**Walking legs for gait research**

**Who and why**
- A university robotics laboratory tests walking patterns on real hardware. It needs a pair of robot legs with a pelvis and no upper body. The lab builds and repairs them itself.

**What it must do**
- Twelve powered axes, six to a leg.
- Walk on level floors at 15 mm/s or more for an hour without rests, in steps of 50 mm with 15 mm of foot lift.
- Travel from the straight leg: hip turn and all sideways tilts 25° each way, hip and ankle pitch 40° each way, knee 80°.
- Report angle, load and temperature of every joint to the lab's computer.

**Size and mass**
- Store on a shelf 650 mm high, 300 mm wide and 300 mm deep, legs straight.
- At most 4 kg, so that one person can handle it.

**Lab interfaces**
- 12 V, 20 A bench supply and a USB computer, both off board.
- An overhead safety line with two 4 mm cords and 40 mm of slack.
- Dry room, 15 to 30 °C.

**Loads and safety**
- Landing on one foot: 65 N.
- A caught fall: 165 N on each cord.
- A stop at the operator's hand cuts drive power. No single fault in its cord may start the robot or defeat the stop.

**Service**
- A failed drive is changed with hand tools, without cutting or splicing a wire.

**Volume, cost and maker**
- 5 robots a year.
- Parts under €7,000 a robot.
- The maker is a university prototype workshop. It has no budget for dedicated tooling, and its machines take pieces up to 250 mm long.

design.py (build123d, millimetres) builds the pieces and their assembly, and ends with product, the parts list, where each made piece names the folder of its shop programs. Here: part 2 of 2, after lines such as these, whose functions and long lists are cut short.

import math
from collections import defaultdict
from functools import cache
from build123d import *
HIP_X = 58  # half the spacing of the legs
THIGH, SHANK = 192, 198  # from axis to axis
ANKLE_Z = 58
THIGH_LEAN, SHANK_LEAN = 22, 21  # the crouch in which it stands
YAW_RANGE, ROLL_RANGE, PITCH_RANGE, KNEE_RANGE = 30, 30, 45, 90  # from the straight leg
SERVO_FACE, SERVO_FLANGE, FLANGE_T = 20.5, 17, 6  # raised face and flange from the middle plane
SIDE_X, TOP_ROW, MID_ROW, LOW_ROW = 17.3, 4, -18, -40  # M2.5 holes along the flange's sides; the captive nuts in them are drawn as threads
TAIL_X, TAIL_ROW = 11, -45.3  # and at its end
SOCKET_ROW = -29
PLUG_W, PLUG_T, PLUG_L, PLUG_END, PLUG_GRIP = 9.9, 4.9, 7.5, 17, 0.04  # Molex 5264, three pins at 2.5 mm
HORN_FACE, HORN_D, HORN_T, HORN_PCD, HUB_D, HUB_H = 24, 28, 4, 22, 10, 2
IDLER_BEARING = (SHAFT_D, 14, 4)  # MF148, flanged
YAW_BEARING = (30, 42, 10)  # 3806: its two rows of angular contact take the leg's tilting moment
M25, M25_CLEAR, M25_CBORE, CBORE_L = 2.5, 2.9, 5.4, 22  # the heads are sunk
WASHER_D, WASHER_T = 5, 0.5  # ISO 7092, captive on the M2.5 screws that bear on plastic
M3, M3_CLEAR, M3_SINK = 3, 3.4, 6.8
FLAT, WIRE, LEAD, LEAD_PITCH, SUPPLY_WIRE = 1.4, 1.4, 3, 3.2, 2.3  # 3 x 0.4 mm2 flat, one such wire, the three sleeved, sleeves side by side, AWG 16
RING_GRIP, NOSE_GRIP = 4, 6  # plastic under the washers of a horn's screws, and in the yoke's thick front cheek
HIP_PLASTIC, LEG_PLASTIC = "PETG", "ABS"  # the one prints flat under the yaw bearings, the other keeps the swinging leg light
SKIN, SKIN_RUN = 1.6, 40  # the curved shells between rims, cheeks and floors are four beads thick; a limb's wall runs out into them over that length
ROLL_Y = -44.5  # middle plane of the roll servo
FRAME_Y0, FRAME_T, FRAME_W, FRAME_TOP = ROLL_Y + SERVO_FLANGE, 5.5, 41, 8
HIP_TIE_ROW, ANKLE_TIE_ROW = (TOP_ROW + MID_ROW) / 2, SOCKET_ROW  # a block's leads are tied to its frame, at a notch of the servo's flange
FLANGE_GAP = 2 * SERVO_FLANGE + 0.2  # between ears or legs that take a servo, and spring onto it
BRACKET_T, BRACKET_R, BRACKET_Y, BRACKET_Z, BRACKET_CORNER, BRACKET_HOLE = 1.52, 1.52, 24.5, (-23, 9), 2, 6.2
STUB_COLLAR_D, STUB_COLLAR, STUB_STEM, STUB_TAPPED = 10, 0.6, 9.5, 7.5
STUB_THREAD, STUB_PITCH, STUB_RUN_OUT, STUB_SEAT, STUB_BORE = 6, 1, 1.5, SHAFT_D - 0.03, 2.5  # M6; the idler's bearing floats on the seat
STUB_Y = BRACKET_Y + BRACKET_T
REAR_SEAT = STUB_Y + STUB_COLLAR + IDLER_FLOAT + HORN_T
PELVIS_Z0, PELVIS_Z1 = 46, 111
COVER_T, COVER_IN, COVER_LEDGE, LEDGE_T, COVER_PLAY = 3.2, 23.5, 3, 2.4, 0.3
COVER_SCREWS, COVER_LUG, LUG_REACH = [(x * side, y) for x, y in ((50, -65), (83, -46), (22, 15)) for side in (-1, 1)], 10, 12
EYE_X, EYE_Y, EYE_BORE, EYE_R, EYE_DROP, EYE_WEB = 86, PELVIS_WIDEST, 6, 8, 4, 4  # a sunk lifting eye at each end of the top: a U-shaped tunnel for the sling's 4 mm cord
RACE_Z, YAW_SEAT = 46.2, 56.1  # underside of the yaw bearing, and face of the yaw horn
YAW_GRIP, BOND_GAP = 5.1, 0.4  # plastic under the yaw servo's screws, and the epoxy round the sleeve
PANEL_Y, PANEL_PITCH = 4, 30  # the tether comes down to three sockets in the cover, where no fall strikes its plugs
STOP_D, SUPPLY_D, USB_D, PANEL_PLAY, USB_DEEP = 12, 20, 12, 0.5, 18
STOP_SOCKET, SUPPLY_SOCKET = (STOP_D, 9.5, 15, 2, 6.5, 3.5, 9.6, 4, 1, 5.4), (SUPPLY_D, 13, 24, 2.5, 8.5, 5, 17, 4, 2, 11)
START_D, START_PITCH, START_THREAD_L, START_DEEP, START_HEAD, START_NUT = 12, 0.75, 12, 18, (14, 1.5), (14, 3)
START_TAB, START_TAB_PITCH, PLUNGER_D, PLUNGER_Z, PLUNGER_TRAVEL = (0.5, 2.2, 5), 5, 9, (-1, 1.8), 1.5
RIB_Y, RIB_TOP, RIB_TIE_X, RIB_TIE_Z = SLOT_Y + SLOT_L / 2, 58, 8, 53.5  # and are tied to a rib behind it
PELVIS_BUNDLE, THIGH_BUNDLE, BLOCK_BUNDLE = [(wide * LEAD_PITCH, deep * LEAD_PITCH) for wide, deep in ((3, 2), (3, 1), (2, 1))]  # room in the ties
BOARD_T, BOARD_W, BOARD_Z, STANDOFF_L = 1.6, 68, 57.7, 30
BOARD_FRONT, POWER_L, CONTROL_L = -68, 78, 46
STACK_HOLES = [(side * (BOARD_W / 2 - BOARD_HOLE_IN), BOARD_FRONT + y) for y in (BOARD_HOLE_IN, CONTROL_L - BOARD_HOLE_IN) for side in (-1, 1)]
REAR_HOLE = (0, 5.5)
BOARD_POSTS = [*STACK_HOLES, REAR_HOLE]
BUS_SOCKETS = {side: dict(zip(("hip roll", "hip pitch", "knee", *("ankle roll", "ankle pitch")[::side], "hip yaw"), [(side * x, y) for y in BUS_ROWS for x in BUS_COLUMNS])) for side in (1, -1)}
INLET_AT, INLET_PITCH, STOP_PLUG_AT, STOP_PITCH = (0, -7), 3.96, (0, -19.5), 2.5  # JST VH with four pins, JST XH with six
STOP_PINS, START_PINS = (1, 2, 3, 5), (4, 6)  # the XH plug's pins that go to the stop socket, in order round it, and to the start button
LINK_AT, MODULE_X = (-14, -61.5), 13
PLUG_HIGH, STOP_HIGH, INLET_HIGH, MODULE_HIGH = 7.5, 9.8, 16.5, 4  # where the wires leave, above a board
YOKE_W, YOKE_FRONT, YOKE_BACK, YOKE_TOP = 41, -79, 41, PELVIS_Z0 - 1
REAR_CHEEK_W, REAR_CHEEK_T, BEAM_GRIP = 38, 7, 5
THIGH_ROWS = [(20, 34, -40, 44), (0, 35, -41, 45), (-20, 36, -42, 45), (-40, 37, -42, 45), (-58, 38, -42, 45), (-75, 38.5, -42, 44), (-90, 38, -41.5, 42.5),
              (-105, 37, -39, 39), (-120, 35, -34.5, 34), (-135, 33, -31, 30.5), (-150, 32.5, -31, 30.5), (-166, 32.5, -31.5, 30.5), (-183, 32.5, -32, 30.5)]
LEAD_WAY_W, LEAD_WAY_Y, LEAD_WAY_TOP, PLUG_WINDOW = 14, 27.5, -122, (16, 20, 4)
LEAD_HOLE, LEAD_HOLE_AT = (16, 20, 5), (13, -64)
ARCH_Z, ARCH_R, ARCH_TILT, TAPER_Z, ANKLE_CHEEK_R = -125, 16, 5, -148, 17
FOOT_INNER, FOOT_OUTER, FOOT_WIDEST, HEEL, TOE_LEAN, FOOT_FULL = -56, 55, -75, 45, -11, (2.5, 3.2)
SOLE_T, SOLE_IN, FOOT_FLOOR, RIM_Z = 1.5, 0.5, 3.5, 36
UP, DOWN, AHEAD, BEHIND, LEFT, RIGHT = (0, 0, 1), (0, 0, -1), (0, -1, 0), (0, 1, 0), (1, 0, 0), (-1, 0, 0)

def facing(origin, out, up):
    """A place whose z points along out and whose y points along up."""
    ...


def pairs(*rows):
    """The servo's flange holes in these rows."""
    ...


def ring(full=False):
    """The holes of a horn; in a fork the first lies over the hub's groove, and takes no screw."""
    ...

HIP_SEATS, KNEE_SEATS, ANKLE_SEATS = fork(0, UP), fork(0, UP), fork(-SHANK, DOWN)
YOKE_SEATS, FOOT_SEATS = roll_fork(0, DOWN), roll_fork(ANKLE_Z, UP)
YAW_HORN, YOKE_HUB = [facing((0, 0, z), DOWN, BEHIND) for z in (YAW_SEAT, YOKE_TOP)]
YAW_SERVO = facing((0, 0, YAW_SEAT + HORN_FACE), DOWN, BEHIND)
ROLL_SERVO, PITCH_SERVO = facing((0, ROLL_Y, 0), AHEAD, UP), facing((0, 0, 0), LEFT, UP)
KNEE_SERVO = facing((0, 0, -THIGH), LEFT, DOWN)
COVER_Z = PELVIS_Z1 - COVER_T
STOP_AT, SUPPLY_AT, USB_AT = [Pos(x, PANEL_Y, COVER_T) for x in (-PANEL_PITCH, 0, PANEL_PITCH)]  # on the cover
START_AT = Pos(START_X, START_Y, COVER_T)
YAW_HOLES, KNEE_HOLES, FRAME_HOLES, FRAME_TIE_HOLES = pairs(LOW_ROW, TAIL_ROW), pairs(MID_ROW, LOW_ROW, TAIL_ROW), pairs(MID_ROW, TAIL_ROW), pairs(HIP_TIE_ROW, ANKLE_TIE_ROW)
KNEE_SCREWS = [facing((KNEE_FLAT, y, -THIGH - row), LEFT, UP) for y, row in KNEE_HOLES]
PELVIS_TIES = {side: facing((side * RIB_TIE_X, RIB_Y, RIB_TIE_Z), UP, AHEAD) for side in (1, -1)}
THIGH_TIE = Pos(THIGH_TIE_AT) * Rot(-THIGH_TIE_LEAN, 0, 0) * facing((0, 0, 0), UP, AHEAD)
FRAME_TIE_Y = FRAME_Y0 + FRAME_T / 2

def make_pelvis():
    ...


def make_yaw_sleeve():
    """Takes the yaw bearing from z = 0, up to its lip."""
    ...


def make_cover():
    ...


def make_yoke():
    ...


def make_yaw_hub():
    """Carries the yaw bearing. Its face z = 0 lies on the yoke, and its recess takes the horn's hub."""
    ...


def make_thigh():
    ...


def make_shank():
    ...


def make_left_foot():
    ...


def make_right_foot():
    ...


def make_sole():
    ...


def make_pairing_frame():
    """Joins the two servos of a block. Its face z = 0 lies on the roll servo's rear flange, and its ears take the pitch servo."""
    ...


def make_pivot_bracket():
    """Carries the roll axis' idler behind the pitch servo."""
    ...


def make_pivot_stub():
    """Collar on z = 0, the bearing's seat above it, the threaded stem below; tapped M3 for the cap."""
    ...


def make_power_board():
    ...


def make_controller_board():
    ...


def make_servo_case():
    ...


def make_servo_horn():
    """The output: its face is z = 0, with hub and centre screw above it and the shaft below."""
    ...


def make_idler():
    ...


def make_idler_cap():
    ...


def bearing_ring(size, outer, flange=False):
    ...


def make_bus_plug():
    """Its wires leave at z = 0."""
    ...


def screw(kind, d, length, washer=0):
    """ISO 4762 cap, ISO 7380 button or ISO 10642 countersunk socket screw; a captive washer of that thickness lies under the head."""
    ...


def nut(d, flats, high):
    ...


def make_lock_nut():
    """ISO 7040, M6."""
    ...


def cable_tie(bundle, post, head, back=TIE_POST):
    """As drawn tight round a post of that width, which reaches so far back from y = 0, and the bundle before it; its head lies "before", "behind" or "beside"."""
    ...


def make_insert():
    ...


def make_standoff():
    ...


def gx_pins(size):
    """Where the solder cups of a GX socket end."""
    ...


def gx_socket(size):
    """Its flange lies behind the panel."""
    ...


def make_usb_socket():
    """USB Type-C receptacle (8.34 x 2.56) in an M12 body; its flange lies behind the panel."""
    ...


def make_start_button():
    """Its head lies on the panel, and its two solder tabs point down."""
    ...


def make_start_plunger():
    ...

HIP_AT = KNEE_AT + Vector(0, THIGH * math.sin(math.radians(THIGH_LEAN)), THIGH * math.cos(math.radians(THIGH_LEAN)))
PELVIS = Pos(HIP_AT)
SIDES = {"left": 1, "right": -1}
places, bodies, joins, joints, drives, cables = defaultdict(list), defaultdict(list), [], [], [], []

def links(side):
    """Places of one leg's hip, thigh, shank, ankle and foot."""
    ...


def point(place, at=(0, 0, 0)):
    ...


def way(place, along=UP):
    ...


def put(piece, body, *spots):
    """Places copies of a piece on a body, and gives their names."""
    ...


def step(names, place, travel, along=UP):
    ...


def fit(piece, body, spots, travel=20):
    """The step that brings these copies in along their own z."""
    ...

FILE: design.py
def servo(place, body, horn_seat_at, turned):
    """A servo on one body with its horn on the next."""
    return put("Servo case", body, place) + put("Servo horn", turned, horn_seat_at)


def plug(unit, place, body, side):
    """The step that pushes a lead's plug into one of a servo's sockets."""
    pushed = fit("Bus plug", body, [place * facing((side * PLUG_END, SOCKET_ROW, 0), (side, 0, 0), UP)], 14)
    joins.append([*pushed["put"], unit[0], "press"])  # it holds by the socket's friction lock
    return pushed


def tie(piece, body, post, spot):
    names = put(piece, body, spot)
    joins.append([*names, post, "tie"])
    return {"put": names, "in_place": "tied"}


def idler(seat, body, turned):
    """Steps that fit an idler to its boss on the body."""
    under = seat * Pos(0, 0, -IDLER_BEARING[2])
    disc, outer, inner = put("Idler", turned, seat), put("Idler bearing outer ring", turned, under), put("Idler bearing inner ring", body, under)
    joins.append([*outer, *disc, "press"])  # the set's own fit, drawn size on size
    group = disc[0].lower()
    return [{"group": group, "steps": [{"put": disc}, step(outer + inner, seat, 8)]}, step(["@" + group], seat, 10), fit("Idler cap", body, [seat]), fit("Countersunk screw M3x8", body, [seat * Pos(0, 0, HUB_H)])]


def ring_screws(seat, body, full=False, grip=RING_GRIP, piece="Cap screw M2.5x8"):
    return fit(piece, body, [seat * Pos(x, y, grip + WASHER_T) for x, y in ring(full)], 32)


def drive(name, on, moves, place, axis, limits, unit, **words):
    joints.append({"name": name, "type": "hinge", "on": on, "moves": moves, "at": point(place), "axis": axis, "range": limits, **words})
    drives.append({"joint": name, "by": unit, "rated": 1.2, "peak": 6.0, "speed": 378, "brake": False})  # for continuous duty the servo is rated at a fifth of stall


def block(body, place, roll_seats, rolled, pitch_seats, pitched, socket, tie_row):
    """Two crossed servos with their idlers: the group's steps, those that wire it once it is in the leg, and the roll and the pitch servo."""
    roll, pitch = servo(place * ROLL_SERVO, body, roll_seats[0], rolled), servo(place * PITCH_SERVO, body, pitch_seats[0], pitched)
    frame, stub = place * facing((0, FRAME_Y0, 0), BEHIND, UP), place * facing((0, STUB_Y, 0), BEHIND, UP)
    paired = fit("Pairing frame", body, [frame])
    steps = [{"put": roll}, paired, fit("Button screw M2.5x10", body, [frame * Pos(x, y, FRAME_T) for x, y in FRAME_HOLES]),
             {"group": body + " pitch servo", "steps": [{"put": pitch}, *idler(pitch_seats[1], body, pitched)]},
             step([f"@{body} pitch servo"], place, 20, BEHIND),
             {"group": body + " bracket", "steps": [{"put": put("Pivot bracket", body, place)}, fit("Pivot stub", body, [stub]),
                                                    fit("Lock nut M6", body, [place * facing((0, BRACKET_Y, 0), AHEAD, UP)]), *idler(roll_seats[1], body, rolled)]},
             step([f"@{body} bracket"], place, 20, BEHIND)]
    for side in (1, -1):
        out = (side, 0, 0)
        steps += [fit("Button screw M2.5x8", body, [place * facing((side * FRAME_W / 2, -SIDE_X, row), out, UP) for row in (TOP_ROW, LOW_ROW)]),
                  fit("Button screw M2.5x6", body, [place * facing((side * (FLANGE_GAP / 2 + BRACKET_T), SIDE_X, row), out, UP) for row in (TOP_ROW, MID_ROW)])]
    wiring = [plug(roll, place * ROLL_SERVO, body, socket), plug(pitch, place * PITCH_SERVO, body, 1),
              tie("Cable tie", body, paired["put"][0], place * facing((socket * FRAME_W / 2, FRAME_TIE_Y, tie_row), (0, 0, socket), (socket, 0, 0)))]
    return {"group": body, "steps": steps}, wiring, roll, pitch


def leg(name, side):
    """One leg with its joints: the steps at the pelvis, and those of the leg itself."""
    hip, thigh, shank, ankle, foot = links(side)
    b_yoke, b_hip, b_thigh, b_shank, b_ankle, b_foot = [f"{name} {link}" for link in ("yoke", "hip", "thigh", "shank", "ankle", "foot")]
    at_yoke, at_hip, at_knee, at_ankle, at_foot = [[place * seat for seat in seats] for place, seats in ((hip, YOKE_SEATS), (thigh, HIP_SEATS), (shank, KNEE_SEATS), (shank, ANKLE_SEATS), (foot, FOOT_SEATS))]

    # yaw
    yaw = servo(hip * YAW_SERVO, "pelvis", hip * YAW_HORN, b_yoke)
    race = hip * Pos(0, 0, RACE_Z)
    outer, inner, yoke = put("Yaw bearing outer ring", "pelvis", race), put("Yaw bearing inner ring", b_yoke, race), put("Hip yoke", b_yoke, hip)
    hub = put("Yaw hub", b_yoke, hip * Pos(0, 0, YOKE_TOP))
    sleeve = put("Yaw sleeve", "pelvis", race)
    joins.extend([[*sleeve, "Pelvis-1", "glue"], [*outer, *sleeve, "glue"], [*hub, *inner, "glue"]])
    # The servo goes in first. The yoke's screws draw hub and bearing up to its horn while the epoxy round the sleeve is wet, so the bearing sets in line and unloaded.
    at_pelvis = [{"group": name + " yaw servo", "steps": [{"put": yaw}, plug(yaw, hip * YAW_SERVO, "pelvis", side)]},
                 {"put": [f"@{name} yaw servo"], "path": [[0, 0, 4.2], [-side * 9, -8, 0], [0, 0, 60]]},
                 fit("Cap screw M2.5x10", "pelvis", [hip * YAW_SERVO * Pos(x, y, SERVO_FLANGE + YAW_GRIP + WASHER_T) for x, y in YAW_HOLES], 25),
                 {"group": name + " yaw bearing", "steps": [{"put": sleeve}, step(outer + inner, hip, 15, DOWN), step(hub, hip, 15, DOWN)]}, step([f"@{name} yaw bearing"], hip, 15, DOWN),
                 step(yoke, hip, 20, DOWN), ring_screws(hip * YOKE_HUB, b_yoke, True, BEAM_GRIP, "Cap screw M2.5x20")]

    # From the thigh to the foot. The leads are plugged in when their servos are in place, and the ties are drawn last.
    knee = servo(thigh * KNEE_SERVO, b_thigh, at_knee[0], b_shank)
    hip_block, hip_wiring, hip_roll, hip_pitch = block(b_hip, hip, at_yoke, b_yoke, at_hip, b_thigh, -side, HIP_TIE_ROW)
    ankle_block, ankle_wiring, ankle_roll, ankle_pitch = block(b_ankle, ankle, at_foot, b_foot, at_ankle, b_shank, -1, ANKLE_TIE_ROW)
    shoe, sole = put(name.capitalize() + " foot", b_foot, foot), put("Sole pad", b_foot, foot if side > 0 else foot * Pos(0, 0, SOLE_T) * Rot(0, 180, 0))
    joins.append([*sole, *shoe, "glue"])
    shell = put("Thigh", b_thigh, thigh)
    steps = [{"put": shell}, {"group": name + " knee servo", "steps": [{"put": knee}, *idler(at_knee[1], b_thigh, b_shank)]}, step([f"@{name} knee servo"], thigh, 50, DOWN),
             fit("Knee screw M2.5x10", b_thigh, [thigh * spot * Pos(0, 0, WASHER_T) for spot in KNEE_SCREWS]), plug(knee, thigh * KNEE_SERVO, b_thigh, -1),
             hip_block, step(["@" + b_hip], thigh, 100), *[ring_screws(seat, b_thigh) for seat in at_hip],
             step(put("Shank", b_shank, shank), shank, 50, DOWN), *[ring_screws(seat, b_shank) for seat in at_knee],
             ankle_block, step(["@" + b_ankle], shank, 60, DOWN), *[ring_screws(seat, b_shank) for seat in at_ankle], *ankle_wiring,
             {"group": b_foot, "steps": [{"put": shoe}, step(sole, foot, 10, DOWN)]}, step(["@" + b_foot], foot, 80, DOWN), *[ring_screws(seat, b_foot) for seat in at_foot]]
    hung = [{"group": name + " leg", "steps": steps}, step([f"@{name} leg"], hip, 45, DOWN), ring_screws(at_yoke[0], b_yoke, False, NOSE_GRIP, "Cap screw M2.5x10"), ring_screws(at_yoke[1], b_yoke),
            *hip_wiring, tie("Thigh cable tie", b_thigh, shell[0], thigh * THIGH_TIE), tie("Pelvis cable tie", "pelvis", "Pelvis-1", PELVIS * PELVIS_TIES[side])]

    bend = THIGH_LEAN + SHANK_LEAN
    apart = {("right" if side > 0 else "left") + " hip roll": side * ROLL_RANGE}  # the feet stand close: the other leg steps aside first
    drive(name + " hip yaw", "pelvis", b_yoke, hip * YAW_HORN, UP, [-YAW_RANGE, YAW_RANGE], yaw, after=apart)
    drive(name + " hip roll", b_yoke, b_hip, hip, BEHIND, [-ROLL_RANGE, ROLL_RANGE], hip_roll, after=apart)
    drive(name + " hip pitch", b_hip, b_thigh, hip, RIGHT, [-PITCH_RANGE - THIGH_LEAN, PITCH_RANGE - THIGH_LEAN], hip_pitch)
    drive(name + " knee", b_thigh, b_shank, shank, LEFT, [-bend, KNEE_RANGE - bend], knee)
    drive(name + " ankle pitch", b_shank, b_ankle, ankle, RIGHT, [-PITCH_RANGE - SHANK_LEAN, PITCH_RANGE - SHANK_LEAN], ankle_pitch)
    drive(name + " ankle roll", b_ankle, b_foot, ankle, BEHIND, [-ROLL_RANGE, ROLL_RANGE], ankle_roll, after=apart)
    return at_pelvis, hung


def robot():
    """Places every copy, and gives the order of assembly."""
    on = lambda spots, z: [PELVIS * Pos(x, y, z) for x, y in spots]
    order = [{"put": put("Pelvis", "pelvis", PELVIS)}]
    inserts = fit("Insert M3", "pelvis", on(COVER_SCREWS, COVER_Z) + on(BOARD_POSTS, BOARD_Z), 70)
    joins.extend([name, "Pelvis-1", "press"] for name in inserts["put"])  # they are knurled and melted in, and their holes are drawn as melted
    left, right = [leg(name, side) for name, side in SIDES.items()]

    upper, cover = BOARD_Z + BOARD_T + STANDOFF_L, PELVIS * Pos(0, 0, COVER_Z)
    panel = [{"put": put("Pelvis cover", "pelvis", cover)}]
    for socket, spot in (("Supply socket", SUPPLY_AT), ("USB socket", USB_AT), ("Stop socket", STOP_AT)):
        panel += [step(put(socket, "pelvis", cover * spot), cover, 20, DOWN), fit(socket + " nut", "pelvis", [cover * spot])]
    start = cover * START_AT
    panel += [step(put("Start button", "pelvis", start) + put("Start plunger", "start plunger", start), cover, 30), fit("Start button nut", "pelvis", [start * facing((0, 0, -COVER_T), DOWN, BEHIND)], 30)]
    joints.append({"name": "start", "type": "slide", "on": "pelvis", "moves": "start plunger", "at": point(start), "axis": DOWN, "range": [0, PLUNGER_TRAVEL]})
    order += [inserts, *left[0], *right[0], fit("Power board", "pelvis", on([(0, 0)], BOARD_Z), 70), fit("Standoff", "pelvis", on(STACK_HOLES, BOARD_Z + BOARD_T), 70),
              fit("Button screw M3x6", "pelvis", on([REAR_HOLE], BOARD_Z + BOARD_T), 70), *left[1], *right[1],
              fit("Controller board", "pelvis", on([(0, 0)], upper), 40), fit("Button screw M3x6", "pelvis", on(STACK_HOLES, upper + BOARD_T), 40),
              {"group": "cover", "steps": panel}, step(["@cover"], cover, 30), fit("Countersunk screw M3x8", "pelvis", on(COVER_SCREWS, PELVIS_Z1))]
    return order


COIL_R, COIL_Y, COIL_TOP, COIL_DROP = 15, -3, -48, 11  # the ankle leads' slack in the calf, and its fall in a quarter turn


def cable(d, *runs, finish="black rubber"):
    """Each run is a body, its place, and points in it; a point is (x, y, z) or (x, y, z, direction)."""
    spots = [(body, place, spot) for body, place, *some in runs for spot in some]
    at = [Vector(*point(place, spot[:3])) for _, place, spot in spots]
    heading = lambda k, place, spot: Vector(*way(place, spot[3])) if spot[3:] else (at[k] - at[k - 1]).normalized() + (at[k + 1] - at[k]).normalized()
    cables.append({"d": d, "finish": finish, "through": [[body, list(at[k]), [round(v, 4) for v in heading(k, place, spot).normalized()]] for k, (body, place, spot) in enumerate(spots)]})


def wire_leg(name, side):
    hip, thigh, shank, ankle, _ = links(side)
    b_hip, b_thigh, b_shank, b_ankle = [f"{name} {link}" for link in ("hip", "thigh", "shank", "ankle")]
    top, row, outward = BOARD_Z + BOARD_T + PLUG_HIGH, SOCKET_ROW, (side, 0, 0)
    knee_row, (hole_x, hole_z), half = -THIGH - SOCKET_ROW, LEAD_HOLE_AT, LEAD_PITCH / 2
    beside = FRAME_W / 2 + half  # along a block's side a lead lies inside the fork that swings past

    def from_board(servo, dx, layer, dy=0):
        """In an arch from the servo's socket to its place in the pelvis' tie, and down through the floor."""
        x, y = BUS_SOCKETS[side][servo]
        start, end = Vector(x, y + dy, top), Vector(side * RIB_TIE_X + dx, RIB_Y - half - layer * LEAD_PITCH, top)
        across = end - start
        bend = min(across.length / 2, 3 * LEAD + (1 - layer) * across.length / 8)
        crests = [start + across.normalized() * along + Vector(0, 0, bend) for along in sorted({bend, across.length - bend})]
        return "pelvis", PELVIS, (*start, UP), *[(*crest, tuple(across)) for crest in crests], (*end, DOWN), (end.X, end.Y, PELVIS_Z0, DOWN)

    def to_roll_plug(body, place, socket, tie_row, dz=0):
        """From a block's tie, where the sleeve ends and the same three wires run on flat."""
        x = socket * (beside + 0.5)
        bow = [(x, -32, row + 4 + dz), (x, ROLL_Y + 5.5, row + dz, AHEAD)] if tie_row > row else [(x + socket * 2, -33, row - 9, AHEAD), (x + socket * 3.5, -41, row - 4)]
        return body, place, (socket * beside, FRAME_TIE_Y - half + dz / 3, tie_row - 2, DOWN), *bow, (socket * PLUG_END, ROLL_Y, row + dz, (-socket, 0, 0))

    def to_pitch_plug(body, place, socket, tie_row):
        """From the same tie, under the fork's cheek and round to the rear socket."""
        x, z = socket * (beside + 0.5), min(tie_row - 9, row)
        return body, place, (socket * beside, FRAME_TIE_Y + half, tie_row - 2, DOWN), (x, -12, z, BEHIND), (x, 14, row, BEHIND), (socket * 9, 25, row, (-socket, 0, 0)), (0, PLUG_END, row, AHEAD)

    def to_the_knee(servo, dx):
        """From the board in a loop behind the yoke, through the thigh's tie and down behind the knee servo."""
        return (from_board(servo, dx, 0), ("pelvis", PELVIS, (side * 11 + dx, 46, 24)), (b_hip, hip, (dx - side * 12, 68 - side * dx / 2, 14 + side * dx)),
                (b_thigh, thigh, (1.2 * dx - 6, 78, -30), (1.2 * dx + 14, 60, -52), (hole_x + dx - 1, 42, hole_z, (-0.25, -0.7, -0.65))),
                (b_thigh, thigh * THIGH_TIE, (-dx, half + 2, 11), (-dx, half, 0, DOWN)), (b_thigh, thigh, (1.2 * dx, LEAD_WAY_Y - 2.5, LEAD_WAY_TOP - 8, DOWN)))

    # yaw servo
    (x, y), level = BUS_SOCKETS[side]["hip yaw"], YAW_SEAT + HORN_FACE
    cable(FLAT, ("pelvis", PELVIS, (x, y, top, UP), (side * 35, y - 4, level - 2), (side * 35.5, row + 5.5, level, AHEAD), (side * (HIP_X - PLUG_END), row, level, outward)))
    # The hip's leads hang in slack loops between the legs. They arch over the sweep of the thigh's cheek, and come down inside it to their tie
    over = lambda dy: ((-side * (beside + 11), FRAME_TIE_Y + dy, 16, outward), *[(-side * beside, FRAME_TIE_Y + dy, z, DOWN) for z in (5, HIP_TIE_ROW - 2)])
    if side > 0:  # hip roll: sleeved on the left, three loose wires on the right
        cable(LEAD, from_board("hip roll", -half, 1), ("pelvis", PELVIS, (4, 4, 24)), (b_hip, hip, (-50, -35, 0), (-58, -42, -26), (-51, -29, -36), (-44, -14, -25), (-47, -25, 2), *over(-half)))
        cable(FLAT, to_roll_plug(b_hip, hip, -side, HIP_TIE_ROW))
    else:
        for k in (-1, 0, 1):
            cable(WIRE, from_board("hip roll", half + WIRE * (k + 0.5), 1, WIRE * k), ("pelvis", PELVIS, (2 * k - 5, 0, 20 - 2 * k)),
                  (b_hip, hip, (52 + k, -44 + 2 * k, -2 - 2 * k), (42, -58, -13 + 2 * k), (31, -56, -5 + 2 * k), (24, -40, 6 + 2 * k), (beside, FRAME_TIE_Y - half + 0.8 * k, -2, DOWN)),
                  to_roll_plug(b_hip, hip, -side, HIP_TIE_ROW, 2.5 * k))
    cable(LEAD, from_board("hip pitch", side * 1.5 * half, 1), ("pelvis", PELVIS, (side * 9, 16, 22)), (b_hip, hip, (-side * 51, -2, 4), (-side * 48, -19, 6), *over(half)))
    cable(FLAT, to_pitch_plug(b_hip, hip, -side, HIP_TIE_ROW))
    # knee servo
    bend = LEAD_WAY_Y - LEAD / 2 - PLUG_END
    cable(LEAD, *to_the_knee("knee", 0), (b_thigh, thigh, (0, PLUG_END + bend, knee_row + bend, DOWN), (0, PLUG_END, knee_row, AHEAD)))
    # ankle servos: on past the knee, coiled in the calf, and out of the arch to their tie
    for servo, k, to_plug in (("ankle pitch", -1, to_pitch_plug), ("ankle roll", 1, to_roll_plug)):
        dy = -k * half
        coil = [(COIL_R * math.sin(a), COIL_Y + COIL_R * math.cos(a), COIL_TOP - n * COIL_DROP + 2 * k, (COIL_R * math.cos(a), -COIL_R * math.sin(a), -2 * COIL_DROP / math.pi))
                for n, a in enumerate(math.pi / 2 * quarter for quarter in range(1, 6))]
        cable(LEAD, *to_the_knee(servo, k * LEAD_PITCH), (b_thigh, thigh, (4.5 * k, 24, knee_row, DOWN), (4.5 * k, 24, THIGH_ROWS[-1][0], DOWN)),
              (b_shank, shank, *coil, (7, dy - 11, ARCH_Z + 4), (-5, dy - 2, ARCH_Z - 26)),
              (b_ankle, ankle, (-17, dy - 24, 23), (-beside, FRAME_TIE_Y + dy, FRAME_TOP - 2, DOWN), (-beside, FRAME_TIE_Y + dy, ANKLE_TIE_ROW - 2, DOWN)))
        cable(FLAT, to_plug(b_ankle, ankle, -1, ANKLE_TIE_ROW))


def wire_pelvis():
    """The leads from the cover lie in loops, so that it lifts far enough to unplug them."""
    low, high = BOARD_Z + BOARD_T, BOARD_Z + 2 * BOARD_T + STANDOFF_L
    behind = lambda spot, pin: (Pos(0, 0, COVER_Z) * spot * Pos(pin)).position
    for pin in gx_pins(SUPPLY_SOCKET):  # supply socket to power board: the left pins are ground, the right ones 12 V
        (x, y, z), side, outer = behind(SUPPLY_AT, pin), math.copysign(1, pin.X), pin.Y > 0
        end = INLET_AT[1] + INLET_PITCH * (side + 0.5 - outer)
        cable(SUPPLY_WIRE, ("pelvis", PELVIS, (x, y, z, DOWN), (x + side * 6, y + 5, z - 8, (side, 0.7, 0)), (side * 17.5, y + 7, z - 8, (side, -0.1, 0)), (side * (25.5 + 2.5 * outer), (y + end) / 2, z - 9, AHEAD),
                            (side * 16, end - 8, z - 10, (-side, 0, 0)), (side * 7, end - 4, z - 10, (-side, 0.7, 0)), (INLET_AT[0], end, low + INLET_HIGH, DOWN)),
              finish="black rubber" if side > 0 else "red rubber")
    plug_x = lambda pin: STOP_PLUG_AT[0] + STOP_PITCH * (pin - (len(STOP_PINS + START_PINS) + 1) / 2)
    end_y, cups = STOP_PLUG_AT[1], [behind(STOP_AT, cup) for cup in gx_pins(STOP_SOCKET)]
    for pin, (x, y, z), lane in zip(STOP_PINS, cups[2:] + cups[:2], (0, 2, 4, 6)):  # stop socket to the relay's circuit
        level = z - 6 - 2 * (y < PANEL_Y)
        cable(WIRE, ("pelvis", PELVIS, (x, y, z, DOWN), (x, y + 6, level, BEHIND), (-21, 18 + lane, level, LEFT), (lane - 14, 12, z - 6, AHEAD), (lane - 14, 0, z - 6, AHEAD),
                     (plug_x(pin), end_y + 6, z - 7, AHEAD), (plug_x(pin), end_y, z - 13, DOWN), (plug_x(pin), end_y, low + STOP_HIGH, DOWN)), finish="yellow rubber")
    for pin, k in zip(START_PINS, (1, -1)):  # start button to the same plug, over the controller board
        (x, y, z), level = behind(START_AT, (0, k * START_TAB_PITCH / 2, -START_DEEP - START_TAB[2])), COVER_Z - 6
        cable(WIRE, ("pelvis", PELVIS, (x, y, z, DOWN), (x + 8, y, z - 10, LEFT), (x + 16, y, z, UP), (x + 26, y, level, LEFT), (plug_x(pin) - 14, end_y - 20 + 2 * k, level),
                     (plug_x(pin), end_y - 6, level, BEHIND), (plug_x(pin), end_y, level - 6, DOWN), (plug_x(pin), end_y, low + STOP_HIGH, DOWN)), finish="green rubber")
    x, y = LINK_AT  # power board to controller
    cable(FLAT, ("pelvis", PELVIS, (x, y, low + PLUG_HIGH, UP), (x, y - 5, low + PLUG_HIGH + 5, AHEAD), (x, y - 10, low + PLUG_HIGH + 10, UP), (x, y - 10, high + PLUG_HIGH, UP),
                 (x, y - 5, high + PLUG_HIGH + 5, BEHIND), (x, y, high + PLUG_HIGH, DOWN)), finish="grey rubber")
    x, y, z = behind(USB_AT, (0, 0, -USB_DEEP))  # USB socket to module
    cable(LEAD, ("pelvis", PELVIS, (x, y, z, DOWN), (x, y + 11, z - 11, BEHIND), (x - 11, y + 22, z - 6, (-1, 0, 0.4)), (x - 22, y + 12, high + 2, (0, -1, 0.2)),
                 (MODULE_X - 1, y - 8, high + 1), (MODULE_X, BOARD_FRONT + CONTROL_L + 2, high + MODULE_HIGH, AHEAD)))


def stance(name, foot, sag):
    """Joint angles that put the foot's ankle at that place, seen from its hip, which gives by sag."""
    hip, reach = foot.inverse().position, foot.position.length
    lean = math.degrees(math.atan2(hip.X, hip.Z))
    x, y, z = way(foot * Rot(0, lean, 0), LEFT)  # the knee's axis
    yaw, roll = math.degrees(math.atan2(y, x)), -math.degrees(math.asin(z))
    knee = 180 - math.degrees(math.acos((THIGH ** 2 + SHANK ** 2 - reach ** 2) / (2 * THIGH * SHANK)))
    fold, ahead, back = [math.degrees(math.asin(off / reach)) for off in (SHANK * math.sin(math.radians(knee)), -foot.position.rotate(Axis.Z, -yaw).Y, hip.Y)]
    angles = {"hip yaw": yaw, "hip roll": roll - SIDES[name] * sag, "hip pitch": fold + ahead - THIGH_LEAN, "knee": knee - THIGH_LEAN - SHANK_LEAN, "ankle pitch": knee - fold - back - SHANK_LEAN, "ankle roll": -lean}
    return {f"{name} {joint}": round(angle, 1) for joint, angle in angles.items()}


# The gait is static, tall and narrow. The pelvis sways and lists over one foot only for the other's short swing; it travels forward on the line between the feet, where both carry it.
# At 3.3 kg the standing hip's roll holds 2.3 N m (2.4 in the turn, 40% of stall) for 0.6 s of a stride's 6.6 s. Over a walk that is 0.9 N m rms against the rated 1.2, so it needs no rests.
# A held one-leg stance is over the rating: the controller sets the foot down when a servo reports 55 C, before any lets go.
SWAY, LIST, SIT_BACK, WALK_RISE, FOOT_LIFT, SWING_OUT, RISE, SQUAT = 56, 4, 3, 7, 20, 4, 22, 32
HIP_SAG = 1  # degrees that servo and prints give at the standing hip, which is set so much further
SWAY_TIME, SWING_TIME, CROSS_TIME = 0.5, 0.3, 1.7
FOOTPRINTS = [("left", 62, -60, 0), ("right", -58, -120, 0), ("left", 62, -120, 20)]  # x, y and heading of each new print


def pose(feet, on=None, rise=WALK_RISE, beside=None):
    """Both legs' angles for feet at (x, y, heading, lift). The pelvis lists over the foot that it is on, or stands level on the line between the feet: midway, or beside one."""
    heading = sum(foot[2] for foot in feet.values()) / 2
    at = {name: Vector(x, y).rotate(Axis.Z, -heading) for name, (x, y, *_) in feet.items()}
    middle, side = (at["left"] + at["right"]) / 2, SIDES.get(on, 0)
    x, y = at[on].X + side * SWAY if on else middle.X, at[on or beside].Y + SIT_BACK if on or beside else middle.Y
    pelvis = Pos(x, y + HIP_AT.Y, HIP_AT.Z - ANKLE_Z + rise) * Rot(0, side * LIST, 0) * Pos(-side * HIP_X, 0, 0)
    angles = {}
    for name, (_, _, turn, lift) in feet.items():
        ankle = Pos(at[name].X, at[name].Y, lift) * Rot(0, 0, turn - heading)
        angles.update(stance(name, (pelvis * Pos(SIDES[name] * HIP_X, 0, 0)).inverse() * ankle, HIP_SAG if name == on else 0))
    return angles


def show():
    feet = {name: (side * HIP_X, 0, 0, 0) for name, side in SIDES.items()}
    moves = [(pose(feet, rise=-SQUAT), 0.6), (pose(feet, rise=RISE), 0.7)]
    for k, (name, x, y, heading) in enumerate(FOOTPRINTS):
        on, (x0, y0, heading0, _) = "right" if name == "left" else "left", feet[name]
        swing = ((x0 + x) / 2 + SIDES[name] * SWING_OUT, (y0 + y) / 2, (heading0 + heading) / 2, FOOT_LIFT)
        if k:
            moves.append((pose(feet, beside=on), CROSS_TIME))
        for foot, seconds in ((feet[name], SWAY_TIME), (swing, SWING_TIME), ((x, y, heading, 0), SWING_TIME)):
            feet[name] = foot
            moves.append((pose(feet, on), seconds))
        moves.append((pose(feet, beside=on), SWAY_TIME))
    return [{"move": move, "seconds": seconds} for move, seconds in moves]


def thread(d, pitch, at, z0, z1, male=False):
    return {"male": male, "d": d, "pitch": pitch, "from": [*at, z0], "to": [*at, z1]}


if __name__ == "__main__":
    order = robot()
    wire_pelvis()
    for name, side in SIDES.items():
        wire_leg(name, side)

    def copies(piece, shape):
        return [place * shape for place in places[piece]]

    assembly = Compound(children=[
        *copies("Pelvis", make_pelvis()),  # Pelvis
        *copies("Pelvis cover", make_cover()),  # Pelvis cover
        *copies("Hip yoke", make_yoke()),  # Hip yoke
        *copies("Yaw hub", make_yaw_hub()),  # Yaw hub
        *copies("Yaw sleeve", make_yaw_sleeve()),  # Yaw sleeve
        *copies("Thigh", make_thigh()),  # Thigh
        *copies("Shank", make_shank()),  # Shank
        *copies("Left foot", make_left_foot()),  # Left foot
        *copies("Right foot", make_right_foot()),  # Right foot
        *copies("Sole pad", make_sole()),  # Sole pad
        *copies("Pairing frame", make_pairing_frame()),  # Pairing frame
        *copies("Pivot bracket", make_pivot_bracket()),  # Pivot bracket
        *copies("Pivot stub", make_pivot_stub()),  # Pivot stub
        *copies("Power board", make_power_board()),  # Power board
        *copies("Controller board", make_controller_board()),  # Controller board
        *copies("Servo case", make_servo_case()),  # Servo case
        *copies("Servo horn", make_servo_horn()),  # Servo horn
        *copies("Idler", make_idler()),  # Idler
        *copies("Idler cap", make_idler_cap()),  # Idler cap
        *copies("Idler bearing outer ring", bearing_ring(IDLER_BEARING, True, True)),  # Idler bearing outer ring
        *copies("Idler bearing inner ring", bearing_ring(IDLER_BEARING, False)),  # Idler bearing inner ring
        *copies("Yaw bearing outer ring", bearing_ring(YAW_BEARING, True)),  # Yaw bearing outer ring
        *copies("Yaw bearing inner ring", bearing_ring(YAW_BEARING, False)),  # Yaw bearing inner ring
        *copies("Bus plug", make_bus_plug()),  # Bus plug
        *copies("Stop socket", gx_socket(STOP_SOCKET)),  # Stop socket
        *copies("Stop socket nut", nut(STOP_D, 14, 2)),  # Stop socket nut
        *copies("Supply socket", gx_socket(SUPPLY_SOCKET)),  # Supply socket
        *copies("Supply socket nut", nut(SUPPLY_D, 23, 2)),  # Supply socket nut
        *copies("USB socket", make_usb_socket()),  # USB socket
        *copies("USB socket nut", nut(USB_D, 15, 2.5)),  # USB socket nut
        *copies("Start button", make_start_button()),  # Start button
        *copies("Start plunger", make_start_plunger()),  # Start plunger
        *copies("Start button nut", nut(START_D, *START_NUT)),  # Start button nut
        *copies("Standoff", make_standoff()),  # Standoff
        *copies("Insert M3", make_insert()),  # Insert M3
        *copies("Lock nut M6", make_lock_nut()),  # Lock nut M6
        *copies("Cable tie", cable_tie(BLOCK_BUNDLE, FRAME_T, "beside")),  # Cable tie
        *copies("Thigh cable tie", cable_tie(THIGH_BUNDLE, THIGH_BUNDLE[0], "behind", SKIN)),  # Thigh cable tie
        *copies("Pelvis cable tie", cable_tie(PELVIS_BUNDLE, PELVIS_BUNDLE[0], "before")),  # Pelvis cable tie
        *copies("Cap screw M2.5x8", screw("cap", M25, 8, WASHER_T)),  # Cap screw M2.5x8
        *copies("Cap screw M2.5x10", screw("cap", M25, 10, WASHER_T)),  # Cap screw M2.5x10
        *copies("Cap screw M2.5x20", screw("cap", M25, 20, WASHER_T)),  # Cap screw M2.5x20
        *copies("Knee screw M2.5x10", screw("button", M25, 10, WASHER_T)),  # Knee screw M2.5x10
        *copies("Button screw M2.5x6", screw("button", M25, 6)),  # Button screw M2.5x6
        *copies("Button screw M2.5x8", screw("button", M25, 8)),  # Button screw M2.5x8
        *copies("Button screw M2.5x10", screw("button", M25, 10)),  # Button screw M2.5x10
        *copies("Button screw M3x6", screw("button", M3, 6)),  # Button screw M3x6
        *copies("Countersunk screw M3x8", screw("sunk", M3, 8)),  # Countersunk screw M3x8
    ])

    printed = lambda folder, plastic=HIP_PLASTIC: {"folder": folder, "material": plastic, "finish": "#9ccb55 plastic"}
    bought = lambda name, material, finish, grams, *threads: {"bought": name, "material": material, "finish": finish, "grams": grams, **({"threads": list(threads)} if threads else {})}
    locked = lambda name, finish: {"bought": name + " with nylon locking patch", "finish": finish}
    washered = lambda name: {"bought": name + " with captive washer and nylon locking patch", "finish": "blackened steel"}
    SERVO = "bus servo actuator Dynamixel MX-64, 12 V, stall 6 N m at 4.1 A, 63 rpm, coreless motor, spur gears 200:1, driver and 12-bit absolute encoder"
    IDLER = "idler set HN05-I101"
    SMALL_BEARING, LARGE_BEARING = "flanged ball bearing MF148ZZ 8 x 14 x 4", "double row angular contact ball bearing 3806-2RS 30 x 42 x 10"
    STOP, START, TIE = "keyed panel socket GX12, four pins of 5 A", "flush panel push button M12, momentary, one NO contact of 2 A", "cable tie 100 x 2.5, its tail cut off"
    SUPPLY, USB = "keyed panel socket GX20, four pins of 10 A, two to a pole", "USB-C panel socket M12 with lead"
    disc_threads = [thread(M25, 0.45, at, 0, -HORN_T) for at in ring(True)]

    case_threads = [thread(M25, 0.45, at, side * SERVO_FLANGE, side * (SERVO_FLANGE - FLANGE_T)) for side in (1, -1) for at in pairs(TOP_ROW, MID_ROW, LOW_ROW, TAIL_ROW)]

    product = {
        "name": "Twelve-axis research biped",
        "yearly": 5,
        "pieces": {
            "Pelvis": printed("pelvis"),
            "Pelvis cover": printed("cover"),
            "Hip yoke": printed("yoke"),
            "Yaw hub": {"folder": "yaw_hub", "material": "aluminium 6061-T6", "finish": "aluminium"},
            "Yaw sleeve": {"folder": "yaw_sleeve", "material": "aluminium 6061-T6", "finish": "aluminium"},
            "Thigh": printed("thigh", LEG_PLASTIC),
            "Shank": printed("shank", LEG_PLASTIC),
            "Left foot": printed("left_foot", LEG_PLASTIC),
            "Right foot": printed("right_foot", LEG_PLASTIC),
            "Sole pad": {"folder": "sole", "material": "rubber", "finish": "#6f9a3c rubber"},
            "Pairing frame": {"folder": "pairing_frame", "material": "aluminium 6061-T6", "finish": "black anodised"},
            "Pivot bracket": {"folder": "pivot_bracket", "material": "aluminium 5052-H32", "finish": "black anodised"},
            "Pivot stub": {"folder": "pivot_stub", "material": "stainless steel 303", "finish": "stainless steel",
                           "threads": [thread(STUB_THREAD, STUB_PITCH, (0, 0), -STUB_STEM, -STUB_RUN_OUT, True), thread(M3, 0.5, (0, 0), REAR_SEAT - STUB_Y, REAR_SEAT - STUB_Y - STUB_TAPPED)]},
            "Power board": {"folder": "power_board", "material": "FR4", "finish": "green plastic"},
            "Controller board": {"folder": "controller_board", "material": "FR4", "finish": "green plastic"},
            "Servo case": bought(SERVO, "PA6-GF30", "black plastic", 118, *case_threads, thread(M3, 0.5, (0, 0), -HORN_FACE, 8 - HORN_FACE)),
            "Servo horn": bought(SERVO, "aluminium", "dark grey paint", 8, *disc_threads),
            "Idler": bought(IDLER, "aluminium", "dark grey paint", 4.6, *disc_threads),
            "Idler cap": bought(IDLER, "aluminium", "dark grey paint", 0.3),
            "Idler bearing outer ring": bought(SMALL_BEARING, "bearing steel", "ground steel", 1.4),
            "Idler bearing inner ring": bought(SMALL_BEARING, "bearing steel", "ground steel", 0.8),
            "Yaw bearing outer ring": bought(LARGE_BEARING, "bearing steel", "ground steel", 21),
            "Yaw bearing inner ring": bought(LARGE_BEARING, "bearing steel", "ground steel", 15),
            "Bus plug": bought("three-pin plug Molex 5264, 2.5 mm pitch, with crimped contacts", "PA6", "#d8d4c0 plastic", 0.4),
            "Stop socket": bought(STOP, "zinc", "nickel", 6, thread(STOP_D, 1, (0, 0), -COVER_T, STOP_SOCKET[1] - COVER_T, True)),
            "Stop socket nut": bought(STOP, "brass", "nickel", 1, thread(STOP_D, 1, (0, 0), 0, 2)),
            "Supply socket": bought(SUPPLY, "zinc", "nickel", 19.3, thread(SUPPLY_D, 1, (0, 0), -COVER_T, SUPPLY_SOCKET[1] - COVER_T, True)),
            "Supply socket nut": bought(SUPPLY, "brass", "nickel", 2.4, thread(SUPPLY_D, 1, (0, 0), 0, 2)),
            "USB socket": bought(USB, "PA6", "black plastic", 8, thread(USB_D, 1, (0, 0), -COVER_T, 4.5, True)),
            "USB socket nut": bought(USB, "brass", "nickel", 1.6, thread(USB_D, 1, (0, 0), 0, 2.5)),
            "Start button": bought(START, "stainless steel 304", "stainless steel", 5, thread(START_D, START_PITCH, (0, 0), 0, -START_THREAD_L, True)),
            "Start plunger": bought(START, "stainless steel 304", "stainless steel", 0.8),
            "Start button nut": bought(START, "brass", "nickel", 1.1, thread(START_D, START_PITCH, (0, 0), 0, START_NUT[1])),
            "Standoff": bought("brass spacer M3 x 30 with stud", "brass", "brass", 6.5, thread(M3, 0.5, (0, 0), 0, -6, True), thread(M3, 0.5, (0, 0), STANDOFF_L, STANDOFF_L - 7)),
            "Insert M3": {"bought": "INSERT M3x6"},
            "Lock nut M6": {"bought": "ISO7040 M6"},
            "Cable tie": bought(TIE, "PA6", "black plastic", 0.15),
            "Thigh cable tie": bought(TIE, "PA6", "black plastic", 0.15),
            "Pelvis cable tie": bought(TIE, "PA6", "black plastic", 0.15),
            "Cap screw M2.5x8": washered("ISO4762 M2.5x8"),
            "Cap screw M2.5x10": washered("ISO4762 M2.5x10"),
            "Cap screw M2.5x20": washered("ISO4762 M2.5x20"),
            "Knee screw M2.5x10": washered("ISO7380 M2.5x10"),
            "Button screw M2.5x6": locked("ISO7380 M2.5x6", "stainless steel"),
            "Button screw M2.5x8": locked("ISO7380 M2.5x8", "stainless steel"),
            "Button screw M2.5x10": locked("ISO7380 M2.5x10", "blackened steel"),
            "Button screw M3x6": {"bought": "ISO7380 M3x6"},
            "Countersunk screw M3x8": locked("ISO10642 M3x8", "blackened steel"),
        },
        "bodies": dict(bodies),
        "joins": joins,
        "joints": joints,
        "drives": drives,
        "balances": True,
        # Supply: 12 V from a bench supply off board that limits at 20 A. It comes through all four pins of the GX20 socket, four AWG 16 wires and four JST VH pins, each of 10 A.
        #   Walking takes 7 A, and four servos can stall at once. More than that make the supply sag, so no wire, pin or contact carries over its rating.
        # Stop: a station off board, at the operator's hand beside the supply, holds a latching mushroom with two NC contacts, one at each end of the 30 A relay's coil.
        #   Its four-core cord ends at the GX12 socket. The start button in the cover pulls the relay in, which then holds itself from the servo rail through a 0.2 A fuse and both contacts.
        #   The cores lie round cord and socket in the order COIL, GND, HOLD, RETURN. A stop, an open core, or a short between neighbours (it shunts the coil) drops the relay;
        #   a short across a diagonal bridges one contact, and the other still stops. With the relay out no core is live, so neither a cord's fault nor the mushroom's release starts it.
        #   The logic stays on, and the servos wake without torque until the computer enables them.
        # Sling: there are no brakes and the legs fold, so the robot is started and tried under an overhead line, with 40 mm of slack and a 4 mm cord through each lifting eye.
        #   The three cords of the tether are tied to that line, and hang slack from there to their sockets.
        # Servo rail: 12 V behind the relay. Each servo has its own socket, resettable fuse and three-wire lead, with a plug at both ends and no splice.
        #   A servo takes 0.8 A at rated torque and 4.1 A stalled. Its fuse holds 2.6 A, under the plugs' 3 A, passes a stall of seconds, and trips at 5 A.
        #   Each servo holds its own driver and encoder, answers on the half-duplex data wire of its lead, and is set to let go at 65 C, which PETG bears.
        # Logic rail: 12 V ahead of the relay, 0.75 A fuse, diode and 470 uF, by the four-wire link to the controller board, with bus data and a sense line of the servo rail.
        #   The module makes 5 V for the bus buffer and 3.3 V for the inertial sensor. Its USB lead ends at the panel socket, and keeps it running if the supply sags.
        "cables": cables,
        "order": order,
        "show": show(),
        "spec": {"grams": 2900, "volts": 12,
                 "loads": [{"on": "Left foot-1", "newtons": 65, "way": UP, "at": [HIP_X, FOOT_WIDEST / 2, SOLE_T]},  # landing on one foot with twice the weight
                           *[{"on": "Pelvis-1", "newtons": 165, "way": UP, "at": point(PELVIS, (side * EYE_X, EYE_Y, PELVIS_Z1 - EYE_DROP - EYE_R + EYE_BORE / 2))}
                             for side in SIDES.values()]]},  # the sling catches it with five times the weight at each eye
    }
